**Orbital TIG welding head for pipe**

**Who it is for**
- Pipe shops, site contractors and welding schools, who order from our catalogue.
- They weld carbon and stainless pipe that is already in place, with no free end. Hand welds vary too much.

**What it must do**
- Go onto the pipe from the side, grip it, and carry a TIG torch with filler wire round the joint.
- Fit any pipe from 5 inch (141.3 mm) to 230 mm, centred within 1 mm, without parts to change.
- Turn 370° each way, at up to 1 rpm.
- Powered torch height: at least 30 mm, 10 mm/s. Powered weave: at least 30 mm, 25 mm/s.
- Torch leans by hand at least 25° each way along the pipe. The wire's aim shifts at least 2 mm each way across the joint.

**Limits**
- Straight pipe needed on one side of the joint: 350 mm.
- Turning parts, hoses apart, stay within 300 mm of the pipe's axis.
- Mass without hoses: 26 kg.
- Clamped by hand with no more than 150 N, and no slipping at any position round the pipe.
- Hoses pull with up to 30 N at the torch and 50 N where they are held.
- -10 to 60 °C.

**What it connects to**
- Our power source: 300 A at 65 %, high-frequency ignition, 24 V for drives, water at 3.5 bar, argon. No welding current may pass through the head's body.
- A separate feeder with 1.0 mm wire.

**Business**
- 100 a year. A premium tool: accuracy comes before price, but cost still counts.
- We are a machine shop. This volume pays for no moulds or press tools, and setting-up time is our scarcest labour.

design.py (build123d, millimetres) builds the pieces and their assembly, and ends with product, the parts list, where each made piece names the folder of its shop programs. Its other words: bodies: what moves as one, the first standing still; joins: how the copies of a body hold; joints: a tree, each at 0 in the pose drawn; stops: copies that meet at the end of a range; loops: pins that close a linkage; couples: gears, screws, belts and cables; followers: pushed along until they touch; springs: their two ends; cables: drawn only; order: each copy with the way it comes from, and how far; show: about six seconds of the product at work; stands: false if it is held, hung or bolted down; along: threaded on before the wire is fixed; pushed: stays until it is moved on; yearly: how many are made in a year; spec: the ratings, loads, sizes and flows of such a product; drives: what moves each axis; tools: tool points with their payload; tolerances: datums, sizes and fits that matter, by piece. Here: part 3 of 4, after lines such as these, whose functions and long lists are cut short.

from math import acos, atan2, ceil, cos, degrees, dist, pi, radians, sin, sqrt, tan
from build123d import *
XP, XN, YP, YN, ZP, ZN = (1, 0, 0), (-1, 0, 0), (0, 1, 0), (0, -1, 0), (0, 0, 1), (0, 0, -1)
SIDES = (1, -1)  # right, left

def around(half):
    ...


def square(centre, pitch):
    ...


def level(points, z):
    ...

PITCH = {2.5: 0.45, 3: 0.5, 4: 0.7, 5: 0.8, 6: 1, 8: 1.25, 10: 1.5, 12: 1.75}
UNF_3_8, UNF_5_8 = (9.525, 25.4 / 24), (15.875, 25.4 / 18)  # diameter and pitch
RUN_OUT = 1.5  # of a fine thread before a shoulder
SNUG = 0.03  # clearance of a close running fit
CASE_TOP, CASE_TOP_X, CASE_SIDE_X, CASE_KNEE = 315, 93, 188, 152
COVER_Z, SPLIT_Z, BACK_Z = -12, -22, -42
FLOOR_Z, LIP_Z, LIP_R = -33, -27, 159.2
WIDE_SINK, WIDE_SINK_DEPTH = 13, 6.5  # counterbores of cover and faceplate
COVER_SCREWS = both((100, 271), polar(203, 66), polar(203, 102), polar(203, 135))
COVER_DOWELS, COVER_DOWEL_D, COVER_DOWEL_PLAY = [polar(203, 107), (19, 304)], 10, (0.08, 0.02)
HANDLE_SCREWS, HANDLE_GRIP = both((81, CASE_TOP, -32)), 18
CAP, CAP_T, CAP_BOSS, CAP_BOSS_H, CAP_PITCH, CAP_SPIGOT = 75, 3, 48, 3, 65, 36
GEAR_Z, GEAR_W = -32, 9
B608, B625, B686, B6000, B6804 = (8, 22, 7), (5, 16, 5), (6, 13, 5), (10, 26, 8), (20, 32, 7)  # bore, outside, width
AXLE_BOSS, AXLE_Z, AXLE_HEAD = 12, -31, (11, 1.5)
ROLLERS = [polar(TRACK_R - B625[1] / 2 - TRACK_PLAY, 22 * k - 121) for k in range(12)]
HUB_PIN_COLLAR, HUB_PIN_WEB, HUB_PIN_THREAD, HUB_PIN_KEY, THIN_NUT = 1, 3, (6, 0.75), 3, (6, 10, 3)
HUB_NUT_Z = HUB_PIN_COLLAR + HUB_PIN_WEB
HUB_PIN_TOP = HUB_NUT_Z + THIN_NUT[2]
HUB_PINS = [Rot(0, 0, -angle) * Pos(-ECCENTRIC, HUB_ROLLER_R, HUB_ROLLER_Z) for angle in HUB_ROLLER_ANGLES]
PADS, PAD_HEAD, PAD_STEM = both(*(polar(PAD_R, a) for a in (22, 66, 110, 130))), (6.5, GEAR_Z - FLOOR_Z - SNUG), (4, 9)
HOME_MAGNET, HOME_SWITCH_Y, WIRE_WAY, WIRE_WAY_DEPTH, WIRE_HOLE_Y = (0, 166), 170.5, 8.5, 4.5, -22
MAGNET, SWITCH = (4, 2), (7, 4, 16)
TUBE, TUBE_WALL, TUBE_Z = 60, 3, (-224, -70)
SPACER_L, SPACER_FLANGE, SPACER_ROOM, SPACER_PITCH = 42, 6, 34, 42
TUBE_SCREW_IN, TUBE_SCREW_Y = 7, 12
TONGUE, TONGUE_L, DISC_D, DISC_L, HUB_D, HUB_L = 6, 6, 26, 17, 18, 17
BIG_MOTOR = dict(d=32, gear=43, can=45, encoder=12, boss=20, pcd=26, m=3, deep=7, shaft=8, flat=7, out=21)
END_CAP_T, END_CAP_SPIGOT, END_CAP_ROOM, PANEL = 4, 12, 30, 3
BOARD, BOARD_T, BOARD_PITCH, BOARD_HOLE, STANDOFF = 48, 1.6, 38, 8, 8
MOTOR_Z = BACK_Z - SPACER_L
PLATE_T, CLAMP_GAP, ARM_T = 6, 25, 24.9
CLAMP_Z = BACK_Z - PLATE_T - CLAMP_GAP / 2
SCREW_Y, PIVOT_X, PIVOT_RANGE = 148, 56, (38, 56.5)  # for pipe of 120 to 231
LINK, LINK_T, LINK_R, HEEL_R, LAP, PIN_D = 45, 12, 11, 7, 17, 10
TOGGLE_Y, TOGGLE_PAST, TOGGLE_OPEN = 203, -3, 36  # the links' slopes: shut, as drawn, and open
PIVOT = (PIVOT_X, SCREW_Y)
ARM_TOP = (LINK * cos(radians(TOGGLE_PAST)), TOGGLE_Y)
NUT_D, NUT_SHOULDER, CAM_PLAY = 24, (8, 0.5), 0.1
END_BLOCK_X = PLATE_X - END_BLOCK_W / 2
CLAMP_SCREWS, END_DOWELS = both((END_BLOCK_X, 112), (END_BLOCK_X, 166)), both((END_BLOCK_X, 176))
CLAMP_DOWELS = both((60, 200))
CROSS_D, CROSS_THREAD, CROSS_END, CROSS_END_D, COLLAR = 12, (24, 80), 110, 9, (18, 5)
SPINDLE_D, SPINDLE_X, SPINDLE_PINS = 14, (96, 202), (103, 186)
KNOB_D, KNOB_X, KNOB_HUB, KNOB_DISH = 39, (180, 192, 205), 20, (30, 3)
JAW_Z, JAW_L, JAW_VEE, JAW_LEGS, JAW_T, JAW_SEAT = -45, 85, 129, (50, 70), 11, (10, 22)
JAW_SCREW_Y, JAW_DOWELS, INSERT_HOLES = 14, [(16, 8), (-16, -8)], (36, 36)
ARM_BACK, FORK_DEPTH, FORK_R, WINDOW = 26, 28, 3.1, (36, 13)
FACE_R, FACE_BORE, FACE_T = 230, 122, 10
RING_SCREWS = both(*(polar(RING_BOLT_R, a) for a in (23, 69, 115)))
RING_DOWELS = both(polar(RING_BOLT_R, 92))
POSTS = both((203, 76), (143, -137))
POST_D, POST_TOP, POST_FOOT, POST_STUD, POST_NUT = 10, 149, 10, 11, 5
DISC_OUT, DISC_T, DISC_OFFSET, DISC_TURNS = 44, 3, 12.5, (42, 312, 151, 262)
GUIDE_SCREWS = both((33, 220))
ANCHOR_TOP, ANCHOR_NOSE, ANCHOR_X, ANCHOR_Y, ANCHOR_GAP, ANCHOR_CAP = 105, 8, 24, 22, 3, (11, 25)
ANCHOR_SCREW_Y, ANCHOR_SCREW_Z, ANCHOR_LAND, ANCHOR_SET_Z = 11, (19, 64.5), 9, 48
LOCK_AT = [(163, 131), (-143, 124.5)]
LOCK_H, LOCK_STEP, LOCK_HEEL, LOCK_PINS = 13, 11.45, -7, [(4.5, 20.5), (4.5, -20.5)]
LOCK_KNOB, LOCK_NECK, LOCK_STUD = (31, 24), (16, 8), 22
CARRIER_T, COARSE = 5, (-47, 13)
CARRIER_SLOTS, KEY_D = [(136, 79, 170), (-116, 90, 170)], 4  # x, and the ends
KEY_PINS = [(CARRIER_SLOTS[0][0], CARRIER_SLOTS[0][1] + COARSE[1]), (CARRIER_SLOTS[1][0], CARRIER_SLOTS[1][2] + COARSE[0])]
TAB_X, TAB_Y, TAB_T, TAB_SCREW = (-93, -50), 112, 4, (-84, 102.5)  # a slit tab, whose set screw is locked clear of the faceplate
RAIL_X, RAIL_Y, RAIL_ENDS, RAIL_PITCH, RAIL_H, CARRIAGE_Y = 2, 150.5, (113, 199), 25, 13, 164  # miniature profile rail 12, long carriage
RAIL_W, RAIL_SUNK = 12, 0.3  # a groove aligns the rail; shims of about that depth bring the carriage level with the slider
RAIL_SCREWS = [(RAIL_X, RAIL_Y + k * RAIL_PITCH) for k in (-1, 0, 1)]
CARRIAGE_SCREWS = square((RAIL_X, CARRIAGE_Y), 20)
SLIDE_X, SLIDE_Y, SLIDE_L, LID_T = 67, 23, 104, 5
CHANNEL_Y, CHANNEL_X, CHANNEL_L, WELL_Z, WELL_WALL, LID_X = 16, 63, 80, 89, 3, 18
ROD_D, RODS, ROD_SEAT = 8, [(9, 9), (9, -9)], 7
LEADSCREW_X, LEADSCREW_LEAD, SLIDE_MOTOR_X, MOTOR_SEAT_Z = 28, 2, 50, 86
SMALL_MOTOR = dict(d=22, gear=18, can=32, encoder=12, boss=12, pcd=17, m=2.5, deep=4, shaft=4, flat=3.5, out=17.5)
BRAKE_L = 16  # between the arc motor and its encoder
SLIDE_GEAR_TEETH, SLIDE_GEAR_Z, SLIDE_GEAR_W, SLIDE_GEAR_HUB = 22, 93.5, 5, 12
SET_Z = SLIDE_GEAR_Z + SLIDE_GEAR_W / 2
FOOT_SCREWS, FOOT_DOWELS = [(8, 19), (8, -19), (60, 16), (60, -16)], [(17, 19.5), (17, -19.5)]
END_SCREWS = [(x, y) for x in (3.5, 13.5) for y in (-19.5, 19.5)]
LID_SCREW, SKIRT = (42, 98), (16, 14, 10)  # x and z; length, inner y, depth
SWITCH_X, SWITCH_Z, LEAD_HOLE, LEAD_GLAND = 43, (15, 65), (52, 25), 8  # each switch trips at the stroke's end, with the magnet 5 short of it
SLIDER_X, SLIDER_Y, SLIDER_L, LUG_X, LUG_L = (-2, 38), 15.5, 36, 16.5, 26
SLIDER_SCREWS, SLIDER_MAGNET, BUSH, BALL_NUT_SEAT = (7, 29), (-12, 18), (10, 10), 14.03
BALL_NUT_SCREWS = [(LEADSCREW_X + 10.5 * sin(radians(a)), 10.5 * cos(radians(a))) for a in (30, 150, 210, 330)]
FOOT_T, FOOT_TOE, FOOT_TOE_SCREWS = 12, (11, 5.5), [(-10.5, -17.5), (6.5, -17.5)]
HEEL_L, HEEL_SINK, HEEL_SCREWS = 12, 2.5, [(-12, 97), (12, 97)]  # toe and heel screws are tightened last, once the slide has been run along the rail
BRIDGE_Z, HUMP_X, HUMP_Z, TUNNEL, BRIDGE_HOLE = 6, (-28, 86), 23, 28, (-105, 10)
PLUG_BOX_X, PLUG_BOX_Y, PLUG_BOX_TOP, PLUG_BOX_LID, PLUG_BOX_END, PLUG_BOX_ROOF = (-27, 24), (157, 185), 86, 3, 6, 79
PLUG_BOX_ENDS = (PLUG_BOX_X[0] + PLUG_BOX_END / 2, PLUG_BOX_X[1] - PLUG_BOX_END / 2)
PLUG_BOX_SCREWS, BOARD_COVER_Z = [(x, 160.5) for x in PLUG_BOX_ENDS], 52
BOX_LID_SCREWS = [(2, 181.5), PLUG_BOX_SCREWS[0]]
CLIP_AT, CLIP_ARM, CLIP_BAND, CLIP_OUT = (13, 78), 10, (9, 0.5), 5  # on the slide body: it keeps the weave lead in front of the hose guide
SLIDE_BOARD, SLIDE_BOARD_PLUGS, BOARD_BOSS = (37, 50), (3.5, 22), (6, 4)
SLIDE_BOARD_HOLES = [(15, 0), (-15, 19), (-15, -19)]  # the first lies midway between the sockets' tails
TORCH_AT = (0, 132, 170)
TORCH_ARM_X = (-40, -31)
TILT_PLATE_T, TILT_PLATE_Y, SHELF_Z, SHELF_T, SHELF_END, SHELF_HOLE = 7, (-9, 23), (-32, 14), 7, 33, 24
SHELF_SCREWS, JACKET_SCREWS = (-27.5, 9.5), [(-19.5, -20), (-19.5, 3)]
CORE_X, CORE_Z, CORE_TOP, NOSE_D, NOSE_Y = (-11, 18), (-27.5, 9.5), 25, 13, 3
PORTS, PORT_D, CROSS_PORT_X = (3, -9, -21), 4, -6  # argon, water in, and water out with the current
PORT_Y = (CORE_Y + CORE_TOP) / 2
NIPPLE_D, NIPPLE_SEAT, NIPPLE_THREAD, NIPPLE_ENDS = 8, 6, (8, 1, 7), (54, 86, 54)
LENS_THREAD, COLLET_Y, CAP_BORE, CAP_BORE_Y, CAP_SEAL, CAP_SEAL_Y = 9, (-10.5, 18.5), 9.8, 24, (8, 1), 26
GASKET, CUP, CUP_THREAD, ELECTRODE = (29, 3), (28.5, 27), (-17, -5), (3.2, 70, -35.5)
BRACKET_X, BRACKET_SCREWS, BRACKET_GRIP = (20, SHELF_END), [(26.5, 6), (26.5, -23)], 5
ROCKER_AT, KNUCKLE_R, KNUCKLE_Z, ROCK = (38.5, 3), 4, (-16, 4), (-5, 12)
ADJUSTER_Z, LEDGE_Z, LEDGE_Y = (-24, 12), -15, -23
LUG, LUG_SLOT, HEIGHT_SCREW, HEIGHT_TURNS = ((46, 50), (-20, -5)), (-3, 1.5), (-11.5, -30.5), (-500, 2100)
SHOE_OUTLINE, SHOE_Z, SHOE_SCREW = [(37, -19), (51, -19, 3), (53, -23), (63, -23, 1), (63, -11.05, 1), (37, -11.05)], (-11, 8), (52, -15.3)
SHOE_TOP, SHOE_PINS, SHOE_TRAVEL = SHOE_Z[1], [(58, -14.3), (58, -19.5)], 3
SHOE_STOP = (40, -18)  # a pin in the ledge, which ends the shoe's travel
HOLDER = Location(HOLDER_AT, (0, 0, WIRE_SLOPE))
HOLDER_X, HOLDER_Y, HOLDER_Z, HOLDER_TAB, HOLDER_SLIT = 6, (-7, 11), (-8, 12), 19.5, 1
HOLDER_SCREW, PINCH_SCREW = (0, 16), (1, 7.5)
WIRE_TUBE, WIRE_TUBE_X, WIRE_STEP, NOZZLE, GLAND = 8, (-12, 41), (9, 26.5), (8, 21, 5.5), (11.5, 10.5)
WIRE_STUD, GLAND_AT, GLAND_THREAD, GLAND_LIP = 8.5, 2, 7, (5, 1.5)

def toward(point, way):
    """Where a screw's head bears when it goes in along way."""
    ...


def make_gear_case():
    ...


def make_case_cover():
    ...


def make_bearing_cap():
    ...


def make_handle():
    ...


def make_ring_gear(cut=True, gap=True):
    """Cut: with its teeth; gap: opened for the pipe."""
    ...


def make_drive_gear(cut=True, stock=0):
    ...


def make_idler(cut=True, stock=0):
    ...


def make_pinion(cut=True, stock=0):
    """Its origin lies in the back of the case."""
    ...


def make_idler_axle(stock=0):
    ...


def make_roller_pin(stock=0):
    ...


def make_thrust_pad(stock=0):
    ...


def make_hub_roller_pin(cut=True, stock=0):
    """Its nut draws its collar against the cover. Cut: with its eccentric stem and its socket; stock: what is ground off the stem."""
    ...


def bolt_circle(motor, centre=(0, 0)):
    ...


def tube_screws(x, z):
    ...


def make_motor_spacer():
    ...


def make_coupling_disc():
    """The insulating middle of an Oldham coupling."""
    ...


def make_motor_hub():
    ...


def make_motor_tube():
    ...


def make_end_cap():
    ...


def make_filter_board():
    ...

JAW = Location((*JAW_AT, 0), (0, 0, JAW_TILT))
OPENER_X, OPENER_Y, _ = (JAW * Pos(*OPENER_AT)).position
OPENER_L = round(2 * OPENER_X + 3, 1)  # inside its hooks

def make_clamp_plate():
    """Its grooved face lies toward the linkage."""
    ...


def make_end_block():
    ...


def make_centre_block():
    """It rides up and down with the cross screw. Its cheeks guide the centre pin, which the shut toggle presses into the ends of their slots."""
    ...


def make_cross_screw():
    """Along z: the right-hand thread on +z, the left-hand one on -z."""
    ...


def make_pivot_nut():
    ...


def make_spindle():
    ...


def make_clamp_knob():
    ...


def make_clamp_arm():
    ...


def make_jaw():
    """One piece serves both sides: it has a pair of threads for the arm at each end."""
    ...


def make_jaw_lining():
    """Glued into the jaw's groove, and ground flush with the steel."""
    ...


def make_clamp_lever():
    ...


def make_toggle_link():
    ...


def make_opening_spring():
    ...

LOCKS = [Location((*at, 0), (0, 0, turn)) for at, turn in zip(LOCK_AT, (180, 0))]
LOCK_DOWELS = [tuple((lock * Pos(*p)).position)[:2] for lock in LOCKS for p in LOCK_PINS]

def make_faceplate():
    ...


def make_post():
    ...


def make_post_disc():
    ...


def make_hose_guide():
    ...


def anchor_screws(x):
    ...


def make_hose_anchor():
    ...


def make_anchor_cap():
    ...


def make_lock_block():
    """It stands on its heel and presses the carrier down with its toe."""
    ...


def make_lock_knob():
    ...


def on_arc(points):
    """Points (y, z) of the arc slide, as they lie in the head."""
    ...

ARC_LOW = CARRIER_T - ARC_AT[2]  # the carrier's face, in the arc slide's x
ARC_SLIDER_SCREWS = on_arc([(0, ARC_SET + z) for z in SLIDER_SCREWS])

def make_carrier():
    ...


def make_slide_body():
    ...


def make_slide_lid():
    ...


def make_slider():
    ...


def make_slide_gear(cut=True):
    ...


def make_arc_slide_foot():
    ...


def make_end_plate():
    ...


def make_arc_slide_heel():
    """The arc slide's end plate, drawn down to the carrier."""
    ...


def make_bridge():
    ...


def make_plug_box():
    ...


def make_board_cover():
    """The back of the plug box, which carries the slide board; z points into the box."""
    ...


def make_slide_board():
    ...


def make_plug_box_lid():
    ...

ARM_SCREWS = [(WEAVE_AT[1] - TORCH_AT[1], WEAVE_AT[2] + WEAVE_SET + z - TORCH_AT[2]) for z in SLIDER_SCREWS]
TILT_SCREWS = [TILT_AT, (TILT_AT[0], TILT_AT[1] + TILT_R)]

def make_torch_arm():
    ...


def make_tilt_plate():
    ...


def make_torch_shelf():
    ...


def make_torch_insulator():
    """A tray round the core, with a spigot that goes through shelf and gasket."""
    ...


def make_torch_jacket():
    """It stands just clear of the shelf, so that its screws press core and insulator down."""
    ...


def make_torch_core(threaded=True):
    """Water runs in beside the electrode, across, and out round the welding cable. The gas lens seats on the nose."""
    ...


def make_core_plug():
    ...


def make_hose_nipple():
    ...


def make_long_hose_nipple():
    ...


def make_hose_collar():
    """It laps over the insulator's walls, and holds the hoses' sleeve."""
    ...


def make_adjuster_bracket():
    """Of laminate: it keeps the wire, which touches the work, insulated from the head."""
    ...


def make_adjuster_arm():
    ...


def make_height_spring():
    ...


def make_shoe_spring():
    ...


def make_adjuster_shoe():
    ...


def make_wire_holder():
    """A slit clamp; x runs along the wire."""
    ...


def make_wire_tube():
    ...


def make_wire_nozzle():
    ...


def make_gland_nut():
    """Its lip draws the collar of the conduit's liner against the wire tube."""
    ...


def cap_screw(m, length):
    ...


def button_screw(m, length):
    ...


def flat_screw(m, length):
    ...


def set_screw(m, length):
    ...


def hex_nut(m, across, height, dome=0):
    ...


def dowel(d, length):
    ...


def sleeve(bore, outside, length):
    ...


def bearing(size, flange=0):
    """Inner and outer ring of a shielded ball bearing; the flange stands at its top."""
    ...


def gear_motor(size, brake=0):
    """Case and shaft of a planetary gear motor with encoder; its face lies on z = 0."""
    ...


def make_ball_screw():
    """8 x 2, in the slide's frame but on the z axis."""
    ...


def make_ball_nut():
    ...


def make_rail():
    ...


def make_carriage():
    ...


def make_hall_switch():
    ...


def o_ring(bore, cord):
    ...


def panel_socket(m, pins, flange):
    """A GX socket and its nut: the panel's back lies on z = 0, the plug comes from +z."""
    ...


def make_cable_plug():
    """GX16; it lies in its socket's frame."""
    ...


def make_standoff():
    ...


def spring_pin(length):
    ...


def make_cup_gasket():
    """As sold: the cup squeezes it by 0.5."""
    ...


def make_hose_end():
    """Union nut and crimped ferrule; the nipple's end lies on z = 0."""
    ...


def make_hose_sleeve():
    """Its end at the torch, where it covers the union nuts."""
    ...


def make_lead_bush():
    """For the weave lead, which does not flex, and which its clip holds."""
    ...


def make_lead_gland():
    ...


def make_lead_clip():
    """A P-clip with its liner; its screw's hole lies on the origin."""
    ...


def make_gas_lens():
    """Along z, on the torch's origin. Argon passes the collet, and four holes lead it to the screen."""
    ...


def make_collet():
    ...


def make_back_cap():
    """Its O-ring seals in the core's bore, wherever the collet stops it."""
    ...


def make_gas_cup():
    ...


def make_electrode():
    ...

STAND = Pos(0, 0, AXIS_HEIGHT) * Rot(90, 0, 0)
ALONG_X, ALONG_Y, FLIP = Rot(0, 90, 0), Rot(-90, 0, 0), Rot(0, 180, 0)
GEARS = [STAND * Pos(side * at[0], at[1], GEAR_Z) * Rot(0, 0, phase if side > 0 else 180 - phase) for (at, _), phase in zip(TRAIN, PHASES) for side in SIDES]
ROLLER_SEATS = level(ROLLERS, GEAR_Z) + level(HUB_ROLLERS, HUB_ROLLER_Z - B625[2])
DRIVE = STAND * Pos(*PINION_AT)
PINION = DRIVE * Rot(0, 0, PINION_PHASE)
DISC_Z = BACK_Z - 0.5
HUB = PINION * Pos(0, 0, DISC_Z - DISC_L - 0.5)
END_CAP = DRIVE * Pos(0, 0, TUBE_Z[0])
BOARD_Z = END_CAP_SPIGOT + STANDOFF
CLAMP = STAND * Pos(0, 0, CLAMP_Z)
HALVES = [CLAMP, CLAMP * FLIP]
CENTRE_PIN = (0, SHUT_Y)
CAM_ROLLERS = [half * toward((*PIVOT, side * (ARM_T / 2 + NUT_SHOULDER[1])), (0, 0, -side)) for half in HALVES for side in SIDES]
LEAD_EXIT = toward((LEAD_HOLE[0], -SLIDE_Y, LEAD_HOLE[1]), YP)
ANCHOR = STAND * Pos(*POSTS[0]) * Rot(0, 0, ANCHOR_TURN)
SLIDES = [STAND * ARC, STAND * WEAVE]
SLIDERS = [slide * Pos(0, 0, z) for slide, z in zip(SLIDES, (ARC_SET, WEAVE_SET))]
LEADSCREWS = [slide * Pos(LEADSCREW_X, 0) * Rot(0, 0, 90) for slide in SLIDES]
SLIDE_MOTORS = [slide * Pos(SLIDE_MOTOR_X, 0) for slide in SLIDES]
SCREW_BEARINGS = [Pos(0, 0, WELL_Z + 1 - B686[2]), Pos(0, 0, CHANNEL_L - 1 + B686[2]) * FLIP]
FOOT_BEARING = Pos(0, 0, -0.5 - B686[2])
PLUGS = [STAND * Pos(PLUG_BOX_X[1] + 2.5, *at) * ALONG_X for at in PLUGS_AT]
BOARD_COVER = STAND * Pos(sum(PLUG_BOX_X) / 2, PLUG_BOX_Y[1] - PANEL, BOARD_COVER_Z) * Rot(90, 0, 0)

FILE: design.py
CLIP = SLIDES[1] * Pos(CLIP_AT[0], -SLIDE_Y, CLIP_AT[1]) * Rot(90, 0, 0)
TORCH = STAND * Pos(*TORCH_AT)
NIPPLES = [TORCH * Pos(CORE_X[1] - NIPPLE_SEAT, PORT_Y, z) * ALONG_X * Rot(0, 0, 90) for z in PORTS]
WIRE = TORCH * HOLDER * ALONG_X


def standing(part, points, *frames):
    return [frame * Pos(*p) * part for frame in frames or [STAND] for p in points]


def driven(screw, points, way, *frames):
    return [frame * toward(p, way) * screw for frame in frames or [STAND] for p in points]


if __name__ == "__main__":
    roller, idler_bearing, rear_bearing, front_bearing = (bearing(size) for size in (B625, B608, B6804, B6000))
    screw_bearing, foot_bearing = bearing(B686, 15), bearing(B686)
    big_motor, small_motor = gear_motor(BIG_MOTOR), gear_motor(SMALL_MOTOR)
    socket, socket_nut = panel_socket(16, 8, 19)
    magnet, switch, slide_gear = dowel(*MAGNET), make_hall_switch(), make_slide_gear()
    drive_gear, idler_gear, pivot_nut = make_drive_gear(), make_idler(), make_pivot_nut()
    end_block, arm, jaw, disc, lock_block = make_end_block(), make_clamp_arm(), make_jaw(), make_post_disc(), make_lock_block()
    m3x10, m3x12, m6x16 = cap_screw(3, 10), cap_screw(3, 12), cap_screw(6, 16)
    assembly = Compound(children=[
        STAND * make_gear_case(),  # Gear case-1
        STAND * make_case_cover(),  # Case cover-1
        *driven(m6x16, level(COVER_SCREWS, COVER_Z - WIDE_SINK_DEPTH), ZN),  # Cover screw
        *standing(dowel(COVER_DOWEL_D, 20), level(COVER_DOWELS, SPLIT_Z - 12)),  # Cover dowel
        DRIVE * Pos(0, 0, COVER_Z) * make_bearing_cap(),  # Bearing cap-1
        *driven(button_screw(5, 10), level(square((0, 0), CAP_PITCH), COVER_Z + CAP_T), ZN, DRIVE),  # Cap screw
        STAND * Pos(0, CASE_TOP) * make_handle(),  # Handle-1
        *driven(cap_screw(6, 30), [(x, y + HANDLE_GRIP, z) for x, y, z in HANDLE_SCREWS], YN),  # Handle screw
        *standing(make_thrust_pad(), level(PADS, FLOOR_Z)),  # Thrust pad
        *standing(set_screw(6, 10), level(PADS, GEAR_Z + GEAR_W + SNUG + 10)),  # Thrust screw with thread lock
        *standing(roller[0], ROLLER_SEATS),  # Roller inner ring
        *standing(roller[1], ROLLER_SEATS),  # Roller outer ring
        *standing(make_hub_roller_pin(), [(0, 0)], *(STAND * pin for pin in HUB_PINS)),  # Hub roller pin
        *standing(hex_nut(*THIN_NUT), [(0, 0, HUB_NUT_Z)], *(STAND * pin for pin in HUB_PINS)),  # Hub roller nut
        *standing(make_roller_pin(), level(ROLLERS, GEAR_Z + B625[2])),  # Roller pin
        *[place * drive_gear for place in GEARS[:2]],  # Drive gear
        *[place * idler_gear for place in GEARS[2:]],  # Idler
        *standing(idler_bearing[0], [(0, 0, AXLE_Z - GEAR_Z)], *GEARS),  # Idler bearing inner ring
        *standing(idler_bearing[1], [(0, 0, AXLE_Z - GEAR_Z)], *GEARS),  # Idler bearing outer ring
        *standing(make_idler_axle(), [(0, 0, AXLE_Z - GEAR_Z + B608[2])], *GEARS),  # Idler axle
        PINION * Pos(0, 0, BACK_Z) * make_pinion(),  # Pinion-1
        DRIVE * Pos(0, 0, FLOOR_Z - B6804[2]) * rear_bearing[0],  # Rear bearing inner ring-1
        DRIVE * Pos(0, 0, FLOOR_Z - B6804[2]) * rear_bearing[1],  # Rear bearing outer ring-1
        DRIVE * Pos(0, 0, SPLIT_Z + 1) * front_bearing[0],  # Front bearing inner ring-1
        DRIVE * Pos(0, 0, SPLIT_Z + 1) * front_bearing[1],  # Front bearing outer ring-1
        STAND * Pos(0, HOME_SWITCH_Y, FLOOR_Z - WIRE_WAY_DEPTH) * Rot(90, 0, 0) * switch,  # Home switch-1
        STAND * toward((0, HOME_SWITCH_Y, BACK_Z), ZP) * flat_screw(3, 8),  # Home switch screw-1

        PINION * Pos(0, 0, DISC_Z) * make_coupling_disc(),  # Coupling disc-1
        HUB * make_motor_hub(),  # Motor hub-1
        HUB * toward((HUB_D / 2, 0, -HUB_L / 2), XN) * set_screw(5, 6),  # Hub screw with thread lock-1
        DRIVE * Pos(0, 0, MOTOR_Z) * big_motor[0],  # Rotation motor-1
        PINION * Pos(0, 0, MOTOR_Z) * big_motor[1],  # Rotation motor shaft-1
        *driven(m3x12, level(bolt_circle(BIG_MOTOR), MOTOR_Z + SPACER_FLANGE), ZN, DRIVE),  # Motor screw
        DRIVE * Pos(0, 0, BACK_Z) * make_motor_spacer(),  # Motor spacer-1
        *driven(cap_screw(5, 50), level(square((0, 0), SPACER_PITCH), MOTOR_Z), ZP, DRIVE),  # Spacer screw
        END_CAP * make_motor_tube(),  # Motor tube-1
        *driven(button_screw(4, 12), tube_screws(TUBE / 2, TUBE_Z[1] - TUBE_SCREW_IN) + tube_screws(TUBE / 2, TUBE_Z[0] + TUBE_SCREW_IN), XN, DRIVE, DRIVE * Rot(0, 0, 180)),  # Tube screw
        END_CAP * make_end_cap(),  # End cap-1
        END_CAP * toward((0, 0, PANEL - END_CAP_T), ZP) * socket,  # Rotation socket-1
        END_CAP * toward((0, 0, -END_CAP_T), ZP) * socket_nut,  # Socket nut-1
        *standing(make_standoff(), level(square((0, 0), BOARD_PITCH), END_CAP_SPIGOT), END_CAP),  # Standoff
        END_CAP * Pos(0, 0, BOARD_Z) * make_filter_board(),  # Filter board-1
        *driven(cap_screw(3, 6), level(square((0, 0), BOARD_PITCH), BOARD_Z + BOARD_T), ZN, END_CAP),  # Board screw

        *standing(make_clamp_plate(), [(0, 0, -CLAMP_GAP / 2 - PLATE_T)], *HALVES[::-1]),  # Clamp plate
        *[half * Pos(END_BLOCK_X, SCREW_Y) * end_block for half in HALVES],  # End block
        *standing(dowel(5, 35), level(END_DOWELS, -17.5), CLAMP),  # End dowel
        CLAMP * Pos(0, SCREW_Y) * make_centre_block(),  # Centre block-1
        *standing(dowel(5, 14), level(CLAMP_DOWELS, BACK_Z - PLATE_T + 0.2)),  # Clamp dowel
        *driven(cap_screw(6, 45), level(CLAMP_SCREWS, -CLAMP_GAP / 2 - PLATE_T), ZP, CLAMP),  # Clamp screw
        CLAMP * Pos(0, SCREW_Y) * ALONG_X * make_cross_screw(),  # Cross screw-1
        *standing(make_spindle(), [(0, 0, SPINDLE_X[0])], *(half * Pos(0, SCREW_Y) * ALONG_X for half in HALVES)),  # Spindle

        *standing(make_clamp_knob(), [(0, 0, KNOB_X[0])], *(half * Pos(0, SCREW_Y) * ALONG_X for half in HALVES)),  # Clamp knob
        *standing(spring_pin(12), [(SPINDLE_PINS[0], SCREW_Y, 6)], *HALVES),  # Spindle pin
        *standing(spring_pin(20), [(SPINDLE_PINS[1], SCREW_Y, 10)], *HALVES),  # Knob pin
        HALVES[0] * Pos(*PIVOT) * pivot_nut,  # Pivot nut right-1
        HALVES[1] * Pos(*PIVOT) * pivot_nut,  # Pivot nut left-1
        *[place * foot_bearing[0] for place in CAM_ROLLERS],  # Cam roller inner ring
        *[place * foot_bearing[1] for place in CAM_ROLLERS],  # Cam roller outer ring
        *[half * JAW * arm for half in HALVES],  # Clamp arm
        *[half * JAW * Pos(0, 0, side * (JAW_Z - JAW_L / 2 - CLAMP_Z)) * jaw for half, side in zip(HALVES, SIDES)],  # Jaw
        *standing(make_jaw_lining(), [(0, 0)], *(half * JAW * Pos(0, 0, side * (JAW_Z - JAW_L / 2 - CLAMP_Z)) for half, side in zip(HALVES, SIDES))),  # Jaw lining
        *driven(cap_screw(6, 25), [(ARM_BACK, y, 0) for y in around(JAW_SCREW_Y)], XN, *(half * JAW for half in HALVES)),  # Jaw screw
        *driven(dowel(4, 20), [(JAW_SEAT[0] - 7, *p) for p in JAW_DOWELS], XN, *(half * JAW for half in HALVES)),  # Jaw dowel
        *standing(spring_pin(24), [(OPENER_X, OPENER_Y, 12)], *HALVES),  # Hook pin
        CLAMP * Pos(-OPENER_L / 2, OPENER_Y) * ALONG_X * make_opening_spring(),  # Opening spring-1
        *standing(dowel(PIN_D, 24), [(*ARM_TOP, -12)], *HALVES),  # Arm pin
        CLAMP * Pos(-ARM_TOP[0], TOGGLE_Y) * make_clamp_lever(),  # Clamp lever-1
        CLAMP * Pos(*ARM_TOP) * FLIP * Rot(0, 0, TOGGLE_PAST) * make_toggle_link(),  # Toggle link-1
        CLAMP * Pos(*CENTRE_PIN, -14) * dowel(PIN_D, 28),  # Centre pin-1

        STAND * make_ring_gear(),  # Ring gear-1
        STAND * Pos(*HOME_MAGNET, GEAR_Z + 0.3) * magnet,  # Home magnet-1
        STAND * make_faceplate(),  # Faceplate-1
        *driven(m6x16, level(RING_SCREWS, -WIDE_SINK_DEPTH), ZN),  # Ring screw with thread lock
        *standing(dowel(5, 24), level(RING_DOWELS, -24.5)),  # Ring dowel
        *standing(make_post(), POSTS),  # Post
        *standing(hex_nut(POST_D, 16, POST_NUT), POSTS),  # Post nut
        *[STAND * Pos(*at, POST_TOP) * Rot(0, 0, turn) * Pos(DISC_OFFSET, 0) * disc for at, turn in zip(POSTS, DISC_TURNS)],  # Post disc
        *standing(hex_nut(8, 13, 6.4, 16), level(POSTS, POST_TOP + DISC_T)),  # Dome nut
        STAND * make_hose_guide(),  # Hose guide-1
        *driven(flat_screw(5, 20), level(GUIDE_SCREWS, -FACE_T), ZP),  # Guide screw
        ANCHOR * make_hose_anchor(),  # Hose anchor-1
        ANCHOR * toward((POST_D / 2 + 16, 0, ANCHOR_SET_Z - 1), XN) * set_screw(5, 16),  # Anchor set screw-1
        ANCHOR * make_anchor_cap(),  # Anchor cap-1
        *driven(cap_screw(4, 16), anchor_screws(ANCHOR_X + ANCHOR_GAP + ANCHOR_CAP[0] - 4.5), XN, ANCHOR),  # Anchor screw
        *standing(dowel(KEY_D, 14), level(KEY_PINS, 0.5 - FACE_T)),  # Key pin
        *standing(dowel(KEY_D, 16), level(LOCK_DOWELS, 0.5 - FACE_T)),  # Lock dowel
        *[STAND * lock * lock_block for lock in LOCKS],  # Lock block
        *standing(make_lock_knob(), level(LOCK_AT, LOCK_H)),  # Lock knob

        STAND * make_carrier(),  # Carrier-1
        STAND * Pos(*TAB_SCREW, TAB_T) * set_screw(4, 3),  # Tab screw with thread lock-1
        STAND * Pos(RAIL_X, RAIL_Y, CARRIER_T - RAIL_SUNK) * make_rail(),  # Rail-1
        STAND * Pos(RAIL_X, CARRIAGE_Y, CARRIER_T - RAIL_SUNK) * make_carriage(),  # Carriage-1
        *standing(sleeve(3.1, 6, RAIL_SUNK), level(CARRIAGE_SCREWS, CARRIER_T - RAIL_SUNK + RAIL_H)),  # Carriage shim
        *driven(cap_screw(3, 8), level(RAIL_SCREWS, CARRIER_T - RAIL_SUNK + 3.5), ZN),  # Rail screw
        SLIDES[0] * make_arc_slide_foot(),  # Arc slide foot-1
        *driven(cap_screw(4, 10), [(ARC_LOW + FOOT_TOE[1], *p) for p in FOOT_TOE_SCREWS], XN, SLIDES[0]),  # Toe screw
        SLIDES[0] * Pos(0, 0, SLIDE_L) * make_arc_slide_heel(),  # Arc slide heel-1
        *driven(button_screw(4, 10), level(on_arc(HEEL_SCREWS), HEEL_SINK), ZP),  # Heel screw
        SLIDES[1] * Pos(0, 0, SLIDE_L) * make_end_plate(),  # End plate-1
        *standing(make_slide_body(), [(0, 0)], *SLIDES),  # Slide body
        *driven(m3x12, level(FOOT_SCREWS, -6), ZP, *SLIDES),  # Foot screw
        *standing(dowel(3, 14), level(FOOT_DOWELS, -9.5), *SLIDES),  # Foot dowel
        *driven(m3x10, level(END_SCREWS, SLIDE_L + LID_T), ZN, *SLIDES),  # End screw
        *standing(make_slide_lid(), [(0, 0, SLIDE_L)], *SLIDES),  # Slide lid
        *standing(button_screw(3, 8), [(0, 0)], *(slide * toward((LID_SCREW[0], side * SLIDE_Y, LID_SCREW[1]), (0, -side, 0)) for slide in SLIDES for side in SIDES)),  # Lid screw
        *driven(button_screw(3, 4), [(SLIDE_X, 0, SET_Z)], XN, *SLIDES),  # Access screw
        *standing(dowel(ROD_D, ROD_SEAT + SLIDE_L), level(RODS, -ROD_SEAT), *SLIDES),  # Guide rod
        *standing(o_ring(7.5, 1.5), level(RODS, 0.75) + level(RODS, CHANNEL_L - 0.75), *SLIDES),  # Buffer
        *standing(switch, [(SWITCH_X, -CHANNEL_Y, z) for z in SWITCH_Z], *SLIDES),  # Limit switch
        *driven(flat_screw(3, 10), [(SWITCH_X, -SLIDE_Y, z) for z in SWITCH_Z], YP, *SLIDES),  # Switch screw
        SLIDES[0] * LEAD_EXIT * make_lead_gland(),  # Lead gland-1
        SLIDES[1] * LEAD_EXIT * make_lead_bush(),  # Lead bush-1
        CLIP * make_lead_clip(),  # Lead clip-1
        CLIP * Pos(0, 0, 2 * CLIP_BAND[1]) * button_screw(3, 5),  # Clip screw-1
        SLIDE_MOTORS[0] * Pos(0, 0, MOTOR_SEAT_Z) * gear_motor(SMALL_MOTOR, BRAKE_L)[0],  # Arc motor-1
        SLIDE_MOTORS[0] * Pos(0, 0, MOTOR_SEAT_Z) * small_motor[1],  # Arc motor shaft-1
        SLIDE_MOTORS[1] * Pos(0, 0, MOTOR_SEAT_Z) * small_motor[0],  # Weave motor-1
        SLIDE_MOTORS[1] * Pos(0, 0, MOTOR_SEAT_Z) * small_motor[1],  # Weave motor shaft-1
        *driven(cap_screw(2.5, 6), level(bolt_circle(SMALL_MOTOR), WELL_Z), ZN, *SLIDE_MOTORS),  # Slide motor screw
        *standing(slide_gear, [(0, 0, SLIDE_GEAR_Z)], *LEADSCREWS, *SLIDE_MOTORS),  # Slide gear
        *driven(set_screw(3, 4), [(5.5, 0, SET_Z)], XN, *LEADSCREWS, *SLIDE_MOTORS),  # Gear screw with thread lock
        *standing(make_ball_screw(), [(0, 0)], *LEADSCREWS),  # Ball screw
        *standing(hex_nut(*THIN_NUT), [(0, 0, WELL_Z + 1)], *LEADSCREWS),  # Bearing nut with thread lock
        *[screw * place * screw_bearing[0] for screw in LEADSCREWS for place in SCREW_BEARINGS],  # Screw bearing inner ring
        *[screw * place * screw_bearing[1] for screw in LEADSCREWS for place in SCREW_BEARINGS],  # Screw bearing outer ring
        *standing(sleeve(B686[0] + 0.05, 8, 1), [(0, 0, CHANNEL_L - 1 + B686[2])], *LEADSCREWS),  # Bearing spacer
        *[screw * FOOT_BEARING * foot_bearing[0] for screw in LEADSCREWS],  # Foot bearing inner ring
        *[screw * FOOT_BEARING * foot_bearing[1] for screw in LEADSCREWS],  # Foot bearing outer ring
        *standing(make_slider(), [(0, 0)], *SLIDERS),  # Slider
        *standing(sleeve(ROD_D + 0.03, *BUSH), level(RODS, 0) + level(RODS, SLIDER_L - BUSH[1]), *SLIDERS),  # Bush
        *standing(make_ball_nut(), [(LEADSCREW_X, 0, LUG_L)], *SLIDERS),  # Ball nut
        *driven(m3x10, level(BALL_NUT_SCREWS, LUG_L + 4), ZN, *SLIDERS),  # Ball nut screw
        *driven(magnet, [(SLIDER_X[1], *SLIDER_MAGNET)], XP, *SLIDERS),  # Slider magnet

        STAND * make_bridge(),  # Bridge-1
        *driven(cap_screw(3, 8), level(CARRIAGE_SCREWS, HUMP_Z), ZN),  # Carriage screw
        *driven(flat_screw(4, 12), level(ARC_SLIDER_SCREWS, BRIDGE_Z), ZP),  # Bridge screw
        STAND * make_plug_box(),  # Plug box-1
        *driven(m3x12, level(PLUG_BOX_SCREWS, HUMP_Z - 6), ZP),  # Box screw
        BOARD_COVER * make_board_cover(),  # Board cover-1
        *driven(button_screw(3, 8), [(x, PLUG_BOX_Y[1], BOARD_COVER_Z) for x in PLUG_BOX_ENDS], YN),  # Board cover screw
        BOARD_COVER * Pos(0, 0, BOARD_BOSS[1]) * make_slide_board(),  # Slide board-1
        *driven(cap_screw(3, 6), level(SLIDE_BOARD_HOLES, BOARD_BOSS[1] + BOARD_T), ZN, BOARD_COVER),  # Slide board screw
        STAND * Pos(0, 0, PLUG_BOX_TOP) * make_plug_box_lid(),  # Plug box lid-1
        *driven(button_screw(3, 8), level(BOX_LID_SCREWS, PLUG_BOX_TOP + PLUG_BOX_LID), ZN),  # Box lid screw
        PLUGS[0] * socket,  # Weave socket-1
        PLUGS[0] * make_cable_plug(),  # Weave plug-1
        PLUGS[1] * panel_socket(16, 10, 19)[0],  # Arc socket-1
        PLUGS[1] * make_cable_plug(),  # Arc plug-1

        TORCH * make_torch_arm(),  # Torch arm-1
        *driven(cap_screw(4, 12), [(TORCH_ARM_X[1] - 4, *p) for p in ARM_SCREWS], XN, TORCH),  # Arm screw
        TORCH * make_tilt_plate(),  # Tilt plate-1
        *driven(button_screw(5, 16), [(TORCH_ARM_X[0] - 0.5, *p) for p in TILT_SCREWS], XP, TORCH),  # Tilt screw
        *driven(sleeve(5.3, 10, 0.5), [(TORCH_ARM_X[0], *p) for p in TILT_SCREWS], XP, TORCH),  # Tilt washer
        TORCH * make_torch_shelf(),  # Torch shelf-1
        *driven(m3x10, [(TORCH_ARM_X[1] + 3.3, SHELF_T / 2, z) for z in SHELF_SCREWS], XP, TORCH),  # Shelf screw
        TORCH * make_torch_insulator(),  # Torch insulator-1
        TORCH * make_torch_jacket(),  # Torch jacket-1
        *driven(cap_screw(3, 16), [(x, 0, z) for x, z in JACKET_SCREWS], YP, TORCH),  # Jacket screw
        TORCH * make_torch_core(),  # Torch core-1
        TORCH * Pos(CROSS_PORT_X, PORT_Y, CORE_Z[0]) * make_core_plug(),  # Core plug-1
        *standing(make_hose_nipple(), [(0, 0)], *NIPPLES[::2]),  # Hose nipple
        NIPPLES[1] * make_long_hose_nipple(),  # Long hose nipple-1
        *standing(make_hose_end(), [(0, 0)], *(TORCH * Pos(x, PORT_Y, z) * ALONG_X for x, z in zip(NIPPLE_ENDS, PORTS[:2]))),  # Hose end
        TORCH * Pos(NIPPLE_ENDS[2], PORT_Y, PORTS[2]) * ALONG_X * make_hose_end(),  # Welding cable end-1
        TORCH * make_hose_sleeve(),  # Hose sleeve-1
        TORCH * make_hose_collar(),  # Hose collar-1
        TORCH * ALONG_Y * make_cup_gasket(),  # Cup gasket-1
        TORCH * ALONG_Y * make_gas_lens(),  # Gas lens-1
        TORCH * ALONG_Y * make_gas_cup(),  # Gas cup-1
        TORCH * ALONG_Y * make_collet(),  # Collet-1
        TORCH * ALONG_Y * make_electrode(),  # Electrode-1
        TORCH * ALONG_Y * make_back_cap(),  # Back cap-1
        TORCH * ALONG_Y * Pos(0, 0, CAP_SEAL_Y) * o_ring(*CAP_SEAL),  # Cap seal-1
        TORCH * make_adjuster_bracket(),  # Adjuster bracket-1
        *driven(m3x10, [(x, -BRACKET_GRIP, z) for x, z in BRACKET_SCREWS], YP, TORCH),  # Bracket screw
        TORCH * make_adjuster_arm(),  # Adjuster arm-1
        TORCH * Pos(*ROCKER_AT, ADJUSTER_Z[0] + 2) * dowel(3, 32),  # Rocker pin-1
        TORCH * toward((LUG[0][1], *HEIGHT_SCREW), XN) * cap_screw(4, 30),  # Adjuster screw-1
        TORCH * Pos(BRACKET_X[1], *HEIGHT_SCREW) * ALONG_X * make_height_spring(),  # Height spring-1
        *standing(dowel(3, 24), level(SHOE_PINS, ADJUSTER_Z[0]), TORCH),  # Shoe pin
        TORCH * Pos(*SHOE_STOP, ADJUSTER_Z[0]) * dowel(3, 10),  # Shoe stop-1
        TORCH * Pos(*SHOE_SCREW, LEDGE_Z) * make_shoe_spring(),  # Shoe spring-1
        TORCH * make_adjuster_shoe(),  # Adjuster shoe-1
        TORCH * Pos(*SHOE_SCREW, SHOE_TOP) * cap_screw(3, 30),  # Shoe screw-1
        TORCH * HOLDER * make_wire_holder(),  # Wire holder-1
        TORCH * HOLDER * Pos(*HOLDER_SCREW, HOLDER_Z[1]) * cap_screw(4, 12),  # Holder screw-1
        TORCH * HOLDER * Pos(*PINCH_SCREW, HOLDER_Z[1]) * cap_screw(4, 20),  # Pinch screw-1
        WIRE * make_wire_tube(),  # Wire tube-1
        WIRE * Pos(0, 0, WIRE_TUBE_X[0]) * make_wire_nozzle(),  # Wire nozzle-1
        WIRE * Pos(0, 0, WIRE_TUBE_X[1] + GLAND_AT) * make_gland_nut(),  # Gland nut-1
    ])


# The product


def spot(point, frame=STAND):
    return [round(v, 3) for v in (frame * Pos(*point)).position]


def heading(way, frame=STAND):
    return [round(v, 4) for v in ((frame * Pos(*way)).position - frame.position).normalized()]


def every(name, count, lot=0):
    """The names of count copies; lot: which set of so many."""
    return [f"{name}-{lot * count + k + 1}" for k in range(count)]


def one(*names, lot=0):
    return [f"{name}-{lot + 1}" for name in names]


def rings(name, count=1, lot=0):
    return every(f"{name} inner ring", count, lot) + every(f"{name} outer ring", count, lot)


def thread(male, d, start, end, pitch=None):
    return {"male": male, "d": d, "pitch": pitch or PITCH[d], "from": list(start), "to": list(end)}


def thread_on_z(male, d, start, end, pitch=None, at=(0, 0)):
    return thread(male, d, (*at, start), (*at, end), pitch)


def unit(name, material, finish, grams, *threads):
    return {"bought": name, "material": material, "finish": finish, "grams": grams, **({"threads": list(threads)} if threads else {})}


def motor_unit(piece, name, size, grams):
    taps = (thread_on_z(False, size["m"], 0, -size["deep"], at=p) for p in bolt_circle(size))
    return {piece: unit(name, "steel", "grey zinc steel", grams[0], *taps), f"{piece} shaft": unit(name, "steel C45", "steel", grams[1])}


ALUMINIUM, STAINLESS, BRASS, LAMINATE = "aluminium 6061-T6", "stainless steel 304", "brass C360", "phenolic laminate"
MADE = {
    (ALUMINIUM, "#8f8583 anodised aluminium"): ["Gear case", "Case cover", "Bearing cap", "Faceplate", "Carrier", "Bridge", "Hose guide", "Hose anchor", "Anchor cap", "Clamp knob"],
    (ALUMINIUM, "#28282b anodised aluminium"): ["Handle", "Slide body", "Slide lid", "Slider", "Plug box", "Plug box lid", "Board cover", "Torch arm", "Motor tube", "End cap"],
    (ALUMINIUM, "anodised aluminium"): ["Clamp plate", "End block", "Arc slide foot", "Arc slide heel", "End plate", "Tilt plate", "Torch shelf", "Post disc"],
    (STAINLESS, "stainless steel"): ["Lock knob", "Spindle", "Wire holder", "Wire tube"],
    (STAINLESS, "#ddd3c6 stainless steel"): ["Jaw"],
    ("aluminium 7075-T6", "nickel"): ["Clamp arm"],
    ("steel C45", "nickel"): ["Clamp lever", "Toggle link"],
    ("steel C45", "blackened steel"): ["Idler axle", "Roller pin", "Hub roller pin", "Thrust pad", "Motor hub"],
    ("alloy steel 42CrMo4", "blackened steel"): ["Cross screw"],
    ("alloy steel 42CrMo4", "nickel"): ["Post"],
    ("alloy steel 42CrMo4", "steel"): ["Pinion", "Idler", "Drive gear"],  # from tempered bar, so that the teeth keep their size
    ("phosphor bronze", "bronze"): ["Ring gear", "Pivot nut right", "Pivot nut left"],
    (BRASS, "nickel"): ["Centre block"],
    (BRASS, "brass"): ["Lock block", "Slide gear", "Adjuster arm", "Adjuster shoe", "Wire nozzle", "Hose nipple", "Long hose nipple"],
    ("copper", "copper"): ["Torch core", "Core plug", "Gland nut"],
    (LAMINATE, "#b8895c plastic"): ["Motor spacer", "Coupling disc", "Hose collar", "Adjuster bracket"],
    (LAMINATE, "black plastic"): ["Torch jacket", "Torch insulator"],
    ("spring steel", "steel"): ["Opening spring"],
    (STAINLESS, "bright stainless steel"): ["Height spring", "Shoe spring"],
    ("FR4", "green plastic"): ["Filter board", "Slide board"],
}
CUT_THREADS = {
    "Faceplate": [thread_on_z(False, m, 0, -FACE_T, at=p) for m, places in ((POST_D, POSTS), (8, LOCK_AT)) for p in places],
    "Post": [thread_on_z(True, POST_D, -POST_FOOT, POST_NUT + 1), thread_on_z(True, 8, POST_TOP + DISC_T, POST_TOP + POST_STUD)],
    "Hub roller pin": [thread_on_z(True, HUB_PIN_THREAD[0], HUB_PIN_COLLAR + RUN_OUT, HUB_PIN_TOP, HUB_PIN_THREAD[1])],
    "Lock knob": [thread_on_z(True, 8, -LOCK_STUD, -3)],
    "Cross screw": [thread_on_z(True, CROSS_D, *(side * z for z in CROSS_THREAD)) for side in SIDES],
    "Pivot nut right": [thread(False, CROSS_D, (-NUT_D / 2, 0, 0), (NUT_D / 2, 0, 0))],
    "Pivot nut left": [thread(False, CROSS_D, (-NUT_D / 2, 0, 0), (NUT_D / 2, 0, 0))],
    "Wire tube": [thread_on_z(False, 5, WIRE_TUBE_X[0], WIRE_TUBE_X[0] + 8), thread_on_z(True, 8, WIRE_TUBE_X[1] + GLAND_AT, WIRE_TUBE_X[1] + WIRE_STUD)],
    "Torch core": [thread(False, UNF_3_8[0], (0, NOSE_Y, 0), (0, CAP_BORE_Y, 0), UNF_3_8[1])],
    **{name: [thread_on_z(True, NIPPLE_THREAD[0], top - NIPPLE_THREAD[2], top, NIPPLE_THREAD[1])] for name, top in zip(("Hose nipple", "Long hose nipple"), (x - CORE_X[1] + NIPPLE_SEAT for x in NIPPLE_ENDS))},
    "Wire nozzle": [thread_on_z(True, 5, 0, NOZZLE[2])],
    "Gland nut": [thread_on_z(False, 8, 0, GLAND_THREAD)],
}
STANDARD = {
    "ISO4762 M2.5x6": ["Slide motor screw"],
    "ISO4762 M3x6": ["Board screw", "Slide board screw"],
    "ISO4762 M3x8": ["Rail screw", "Carriage screw"],
    "ISO4762 M3x10": ["End screw", "Ball nut screw", "Bracket screw", "Shelf screw"],
    "ISO4762 M3x12": ["Motor screw", "Foot screw", "Box screw"],
    "ISO4762 M3x16": ["Jacket screw"],
    "ISO4762 M3x30": ["Shoe screw"],
    "ISO4762 M4x10": ["Toe screw"],
    "ISO4762 M4x12": ["Arm screw", "Holder screw"],
    "ISO4762 M4x16": ["Anchor screw"],
    "ISO4762 M4x20": ["Pinch screw"],
    "ISO4762 M4x30": ["Adjuster screw"],
    "ISO4762 M5x50": ["Spacer screw"],
    "ISO4762 M6x16": ["Cover screw", "Ring screw with thread lock"],
    "ISO4762 M6x25": ["Jaw screw"],
    "ISO4762 M6x30": ["Handle screw"],
    "ISO4762 M6x45": ["Clamp screw"],
    "ISO7380 M3x4": ["Access screw"],
    "ISO7380 M3x5": ["Clip screw"],
    "ISO7380 M3x8": ["Lid screw", "Box lid screw", "Board cover screw"],
    "ISO7380 M4x10": ["Heel screw"],
    "ISO7380 M4x12": ["Tube screw"],
    "ISO7380 M5x10": ["Cap screw"],
    "ISO7380 M5x16": ["Tilt screw"],
    "ISO10642 M3x8": ["Home switch screw"],
    "ISO10642 M3x10": ["Switch screw"],
    "ISO10642 M4x12": ["Bridge screw"],
    "ISO10642 M5x20": ["Guide screw"],
    "ISO4026 M3x4": ["Gear screw with thread lock"],
    "ISO4026 M4x3": ["Tab screw with thread lock"],
    "ISO4026 M5x6": ["Hub screw with thread lock"],
    "ISO4026 M5x16": ["Anchor set screw"],
    "ISO4026 M6x10": ["Thrust screw with thread lock"],
    "ISO4035 M10": ["Post nut"],
    "ISO4035 M6x0.75": ["Bearing nut with thread lock", "Hub roller nut"],
    "DIN137 M5": ["Tilt washer"],
    "DIN1587 M8": ["Dome nut"],
    "ISO2338 3x10": ["Shoe stop"],
    "ISO2338 3x14": ["Foot dowel"],
    "ISO2338 3x24": ["Shoe pin"],
    "ISO2338 3x32": ["Rocker pin"],
    "ISO2338 4x14": ["Key pin"],
    "ISO2338 4x16": ["Lock dowel"],
    "ISO2338 4x20": ["Jaw dowel"],
    "ISO2338 5x14": ["Clamp dowel"],
    "ISO2338 5x24": ["Ring dowel"],
    "ISO2338 5x35": ["End dowel"],
    "ISO2338 10x20": ["Cover dowel"],
    "MAGNET 4x2": ["Home magnet", "Slider magnet"],
    **{f"BEARING {size}": [f"{name} {ring} ring" for name in names for ring in ("inner", "outer")] for size, *names in ((625, "Roller"), (608, "Idler bearing"), (6804, "Rear bearing"), (6000, "Front bearing"), (686, "Foot bearing", "Cam roller"))},
}
FLANGED_BEARING, PROFILE_RAIL = "flanged ball bearing F686 ZZ, 6 x 13 x 5", "profile rail and carriage miniature 12, long, 86 long, 3.72 kN"
BALL_SCREW, GX16 = "ball screw and nut 8 x 2, thread 80 long, 1.3 kN", "GX16 panel socket with its nut, 8 pins, 125 V, 5 A"
HALL_SWITCH = unit("Hall proximity switch, block 7 x 4 x 16 with M3 insert, 8 mT, 5 to 24 V, NPN", "PBT-GF30", "black plastic", 1.5, thread(False, 3, (0, 0, 0), (0, SWITCH[1], 0)))
UNION_THREAD = thread_on_z(False, NIPPLE_THREAD[0], 1 - NIPPLE_THREAD[2], 0, NIPPLE_THREAD[1])
SLIDE_PINS = {"Weave": 8, "Arc": 10}
UNITS = {
    **motor_unit("Rotation motor", "planetary gear motor 32 mm, low backlash (20 arcmin), 24 V 1 A, 7.5 rpm, 4.5 N m, encoder 128", BIG_MOTOR, (400, 12)),
    **motor_unit("Arc motor", "planetary gear motor 22 mm, 14:1, 24 V 0.4 A, 400 rpm, 0.11 N m, encoder, spring-applied brake 24 V 0.1 A", SMALL_MOTOR, (122, 3)),
    **motor_unit("Weave motor", "planetary gear motor 22 mm, 5:1, 24 V 0.4 A, 1100 rpm, 0.045 N m, encoder", SMALL_MOTOR, (85, 3)),
    "Ball screw": unit(BALL_SCREW, "bearing steel", "bright steel", 36, thread_on_z(True, 8, -0.5, CHANNEL_L - 1, LEADSCREW_LEAD), thread_on_z(True, 6, WELL_Z - 1, SLIDE_GEAR_Z - 0.2, 0.75)),
    "Ball nut": unit(BALL_SCREW, "bearing steel", "grey steel", 19, thread_on_z(False, 8, -12, 4, LEADSCREW_LEAD)),
    "Screw bearing inner ring": unit(FLANGED_BEARING, "bearing steel", "steel", 0.9),
    "Screw bearing outer ring": unit(FLANGED_BEARING, "bearing steel", "steel", 2.1),
    "Bearing spacer": unit("inner-ring spacer 6 x 8 x 1, ground, in steps of 0.01", "bearing steel", "ground steel", 0.17),  # chosen to leave the pair no end float
    "Carriage shim": unit("shim ring DIN 988 3 x 6 x 0.3", "spring steel", "steel", 0.05),
    "Guide rod": unit("hardened and ground linear shaft 8 h6 x 111", "hardened shaft steel", "ground steel", 44),
    "Bush": unit("wrapped composite bush 8 x 10 x 10", "mild steel strip with sintered bronze and PTFE lining", "tin-plated steel", 2.12),
    "Buffer": {"bought": "ORING 7.5x1.5", "material": "rubber NBR"},
    "Cap seal": {"bought": "ORING 8x1", "material": "rubber FKM"},
    "Rail": unit(PROFILE_RAIL, "bearing steel", "ground steel", 56),
    "Carriage": unit(PROFILE_RAIL, "bearing steel", "ground steel", 54, *(thread_on_z(False, 3, RAIL_H, RAIL_H - 3.5, at=(x - RAIL_X, y - CARRIAGE_Y)) for x, y in CARRIAGE_SCREWS)),
    "Home switch": HALL_SWITCH,
    "Limit switch": HALL_SWITCH,
    "Rotation socket": unit(GX16, "zinc alloy, nickel plated", "nickel", 11.7, thread_on_z(True, 16, 0, 11.5, 1)),
    "Socket nut": unit(GX16, "brass, nickel plated", "nickel", 1.4, thread_on_z(False, 16, 0, 2, 1)),
    **{f"{axis} socket": unit(f"GX16 screw-in socket, {pins} pins, 125 V, 3 A", "zinc alloy, nickel plated", "nickel", 11.7, thread_on_z(True, 16, 0, 11.5, 1), thread_on_z(True, 16, -7.5, -2.5, 1)) for axis, pins in SLIDE_PINS.items()},
    **{f"{axis} plug": unit(f"GX16 cable plug, metal shell, {pins} contacts, 125 V, 3 A", "zinc alloy, nickel plated", "nickel", 23.7, thread_on_z(False, 16, 4.5, 11.5, 1)) for axis, pins in SLIDE_PINS.items()},
    "Standoff": unit("male-female hexagon standoff M3 x 8 + 6, 5.5 across flats, brass", "brass", "brass", 1.78, thread_on_z(True, 3, -0.75, -6), thread_on_z(False, 3, STANDOFF, STANDOFF - 6)),
    "Arm pin": unit("hardened dowel pin 10 m6 x 24, steel, ISO 8734", "bearing steel", "ground steel", 14.6),
    "Centre pin": unit("hardened dowel pin 10 m6 x 28, steel, ISO 8734", "bearing steel", "ground steel", 17),
    "Spindle pin": unit("slotted spring pin ISO 8752 3 x 12, heavy duty, 6.32 kN", "spring steel", "blackened steel", 0.4),
    "Knob pin": unit("slotted spring pin ISO 8752 3 x 20, heavy duty, 6.32 kN", "spring steel", "blackened steel", 0.7),
    "Jaw lining": unit("metal-free brake lining 3 thick, cut to 13 x 85 with a 5 hole", "phenolic resin with aramid fibre", "#5c5046 plastic", 6.2),
    "Hook pin": unit("slotted spring pin ISO 8752 3 x 24, heavy duty, 6.32 kN", "spring steel", "blackened steel", 0.8),
    "Gas lens": unit("TIG stubby gas lens collet body 17GL18, 3/8-24 UNF, for a 3.2 electrode", "copper", "copper", 21, thread_on_z(True, UNF_3_8[0], NOSE_Y, NOSE_Y + LENS_THREAD, UNF_3_8[1]), thread_on_z(True, UNF_5_8[0], *CUP_THREAD, UNF_5_8[1])),
    "Hose end": unit("TIG water or gas hose 5 x 8, crimped end with union nut M8 x 1, 10 bar", "brass", "brass", 10, UNION_THREAD),
    "Welding cable end": unit("TIG water-cooled power cable 350 A, crimped end with union nut M8 x 1, 10 bar", "brass", "brass", 10, UNION_THREAD),
    "Hose sleeve": unit("silicone-coated glass sleeve 27 x 1, 10 kV", "silicone", "#e3d7b8 plastic", 10),
    "Cup gasket": unit("TIG cup gasket for a gas lens, 18 x 29", "silicone", "#d9d4cc plastic", 3.2),
    "Lead bush": unit("brass screw-in cable bush M8 x 1.25, bore 5", "brass, nickel plated", "nickel", 3, thread_on_z(True, LEAD_GLAND, 0, -7)),
    "Lead gland": unit("brass cable gland M8 x 1.25, cable 3 to 5 mm", "brass, nickel plated", "nickel", 8, thread_on_z(True, LEAD_GLAND, 0, -7)),
    "Lead clip": unit("P-clip with rubber liner for a 5 mm cable, band 9 x 0.5, M3", STAINLESS, "stainless steel", 2),
    "Gas cup": unit("TIG gas lens cup no. 10, alumina", "ceramic", "#d98cc3 ceramic", 36, thread_on_z(False, UNF_5_8[0], *CUP_THREAD, UNF_5_8[1])),
    "Collet": {**unit("TIG stubby collet 10N25S, slit, for a 3.2 electrode", "copper", "copper", 2.1), "flexible": True},
    "Electrode": unit("tungsten electrode 3.2 x 70, ground to 30 degrees", "tungsten", "grey steel", 10),
    "Back cap": unit("TIG back cap 57Y04, short, brass stem 3/8-24 UNF", "bakelite", "black plastic", 9, thread_on_z(True, UNF_3_8[0], COLLET_Y[1], CAP_BORE_Y, UNF_3_8[1])),
}
A2 = {"material": STAINLESS, "finish": "stainless steel"}
PIECES = {
    **{name: {"folder": name.lower().replace(" ", "_"), "material": material, "finish": finish, **({"threads": CUT_THREADS[name]} if name in CUT_THREADS else {})} for (material, finish), names in MADE.items() for name in names},
    **{name: {"bought": size, **(A2 if " M" in size else {})} for size, names in STANDARD.items() for name in names},
    **UNITS,
}

HANDS, AXES = ("right", "left"), ("arc", "weave")
GEAR_BODIES = [f"{hand} {name}" for name in ("drive gear", "low idler", "top idler") for hand in HANDS]
GEAR_COPIES = every("Drive gear", 2) + every("Idler", 4)
TORCH_BODY = one("Torch shelf", "Torch insulator", "Torch jacket", "Torch core", "Core plug", "Long hose nipple", "Welding cable end", "Hose sleeve", "Hose collar", "Cup gasket", "Gas lens", "Gas cup", "Collet", "Back cap", "Cap seal", "Adjuster bracket", "Height spring")
WIRE_GUIDE = one("Adjuster shoe", "Wire holder", "Holder screw", "Pinch screw", "Wire tube", "Wire nozzle", "Gland nut")


def slide_frame(n):
    counts = {"Slide body": 1, "Slide lid": 1, "Access screw": 1, "Lid screw": 2, "Foot screw": 4, "Foot dowel": 2, "End screw": 4, "Guide rod": 2, "Buffer": 4, "Limit switch": 2, "Switch screw": 2, "Slide motor screw": 4, "Screw bearing outer ring": 2, "Foot bearing outer ring": 1}
    return [copy for name, count in counts.items() for copy in every(name, count, n)] + one(f"{AXES[n].title()} motor")


def slide_slider(n):
    return one("Slider", "Ball nut", "Slider magnet", lot=n) + every("Bush", 4, n) + every("Ball nut screw", 4, n)


BODIES = {
    "housing": ["Gear case-1"],
    "rotor": one("Ring gear", "Home magnet", "Faceplate", "Hose guide", "Hose anchor", "Anchor set screw", "Anchor cap") + every("Ring screw with thread lock", 6) + every("Ring dowel", 2)
    + [copy for name in ("Post", "Post nut", "Post disc", "Dome nut", "Anchor screw", "Lock dowel") for copy in every(name, 4)]
    + [copy for name in ("Guide screw", "Key pin", "Lock block", "Lock knob") for copy in every(name, 2)],
    "carrier": one("Carrier", "Tab screw with thread lock", "Rail", "Arc slide foot", "Arc slide heel", "Lead gland") + every("Rail screw", 3) + every("Toe screw", 2) + every("Heel screw", 2) + slide_frame(0),
    "bridge": one("Bridge", "Carriage", "End plate", "Plug box", "Plug box lid", "Board cover", "Slide board", "Weave socket", "Weave plug", "Arc socket", "Arc plug", "Lead bush", "Lead clip", "Clip screw")
    + [copy for name in ("Carriage screw", "Carriage shim") for copy in every(name, 4)] + every("Slide board screw", 3)
    + [copy for name in ("Bridge screw", "Box screw", "Box lid screw", "Board cover screw") for copy in every(name, 2)] + slide_slider(0) + slide_frame(1),
    "torch arm": ["Torch arm-1"] + every("Arm screw", 2) + slide_slider(1),
    "tilt plate": ["Tilt plate-1"] + every("Tilt screw", 2) + every("Tilt washer", 2),
    "torch": TORCH_BODY + [copy for name in ("Shelf screw", "Jacket screw", "Bracket screw", "Hose nipple", "Hose end") for copy in every(name, 2)],
    "electrode": ["Electrode-1"],
    "adjuster screw": ["Adjuster screw-1"],
    "adjuster arm": one("Adjuster arm", "Rocker pin", "Shoe spring", "Shoe stop") + every("Shoe pin", 2),
    "shoe screw": ["Shoe screw-1"],
    "wire guide": WIRE_GUIDE,
    "pinion": one("Pinion", "Rear bearing inner ring", "Front bearing inner ring", "Coupling disc", "Motor hub", "Hub screw with thread lock", "Rotation motor shaft"),
    **{body: [copy, f"Idler bearing outer ring-{k + 1}"] for k, (body, copy) in enumerate(zip(GEAR_BODIES, GEAR_COPIES))},
    **{f"roller {k + 1}": [copy] for k, copy in enumerate(every("Roller outer ring", len(ROLLER_SEATS)))},
    **{f"{name} screw": one("Ball screw", "Bearing spacer", "Bearing nut with thread lock", "Slide gear", "Gear screw with thread lock", "Foot bearing inner ring", lot=n) + every("Screw bearing inner ring", 2, n) for n, name in enumerate(AXES)},
    **{f"{name} motor": one(f"{name.title()} motor shaft") + one("Slide gear", "Gear screw with thread lock", lot=n + 2) for n, name in enumerate(AXES)},
    "centre block": ["Centre block-1"],
    "clamp screw": ["Cross screw-1"] + [copy for name in ("Spindle", "Clamp knob", "Spindle pin", "Knob pin") for copy in every(name, 2)],
    **{f"{hand} nut": [f"Pivot nut {hand}-1"] + every("Cam roller inner ring", 2, n) for n, hand in enumerate(HANDS)},
    **{f"cam roller {k + 1}": [copy] for k, copy in enumerate(every("Cam roller outer ring", 4))},
    **{f"{hand} arm": one("Clamp arm", "Jaw", "Jaw lining", "Arm pin", "Hook pin", lot=n) + every("Jaw screw", 2, n) + every("Jaw dowel", 2, n) for n, hand in enumerate(HANDS)},
    "lever": one("Clamp lever", "Centre pin"),
    "link": ["Toggle link-1"],
}


def joined(how, firsts, seconds):
    """Each of the first copies with one of the second, which share them evenly."""
    return [[copy, seconds[k * len(seconds) // len(firsts)], how] for k, copy in enumerate(firsts)]
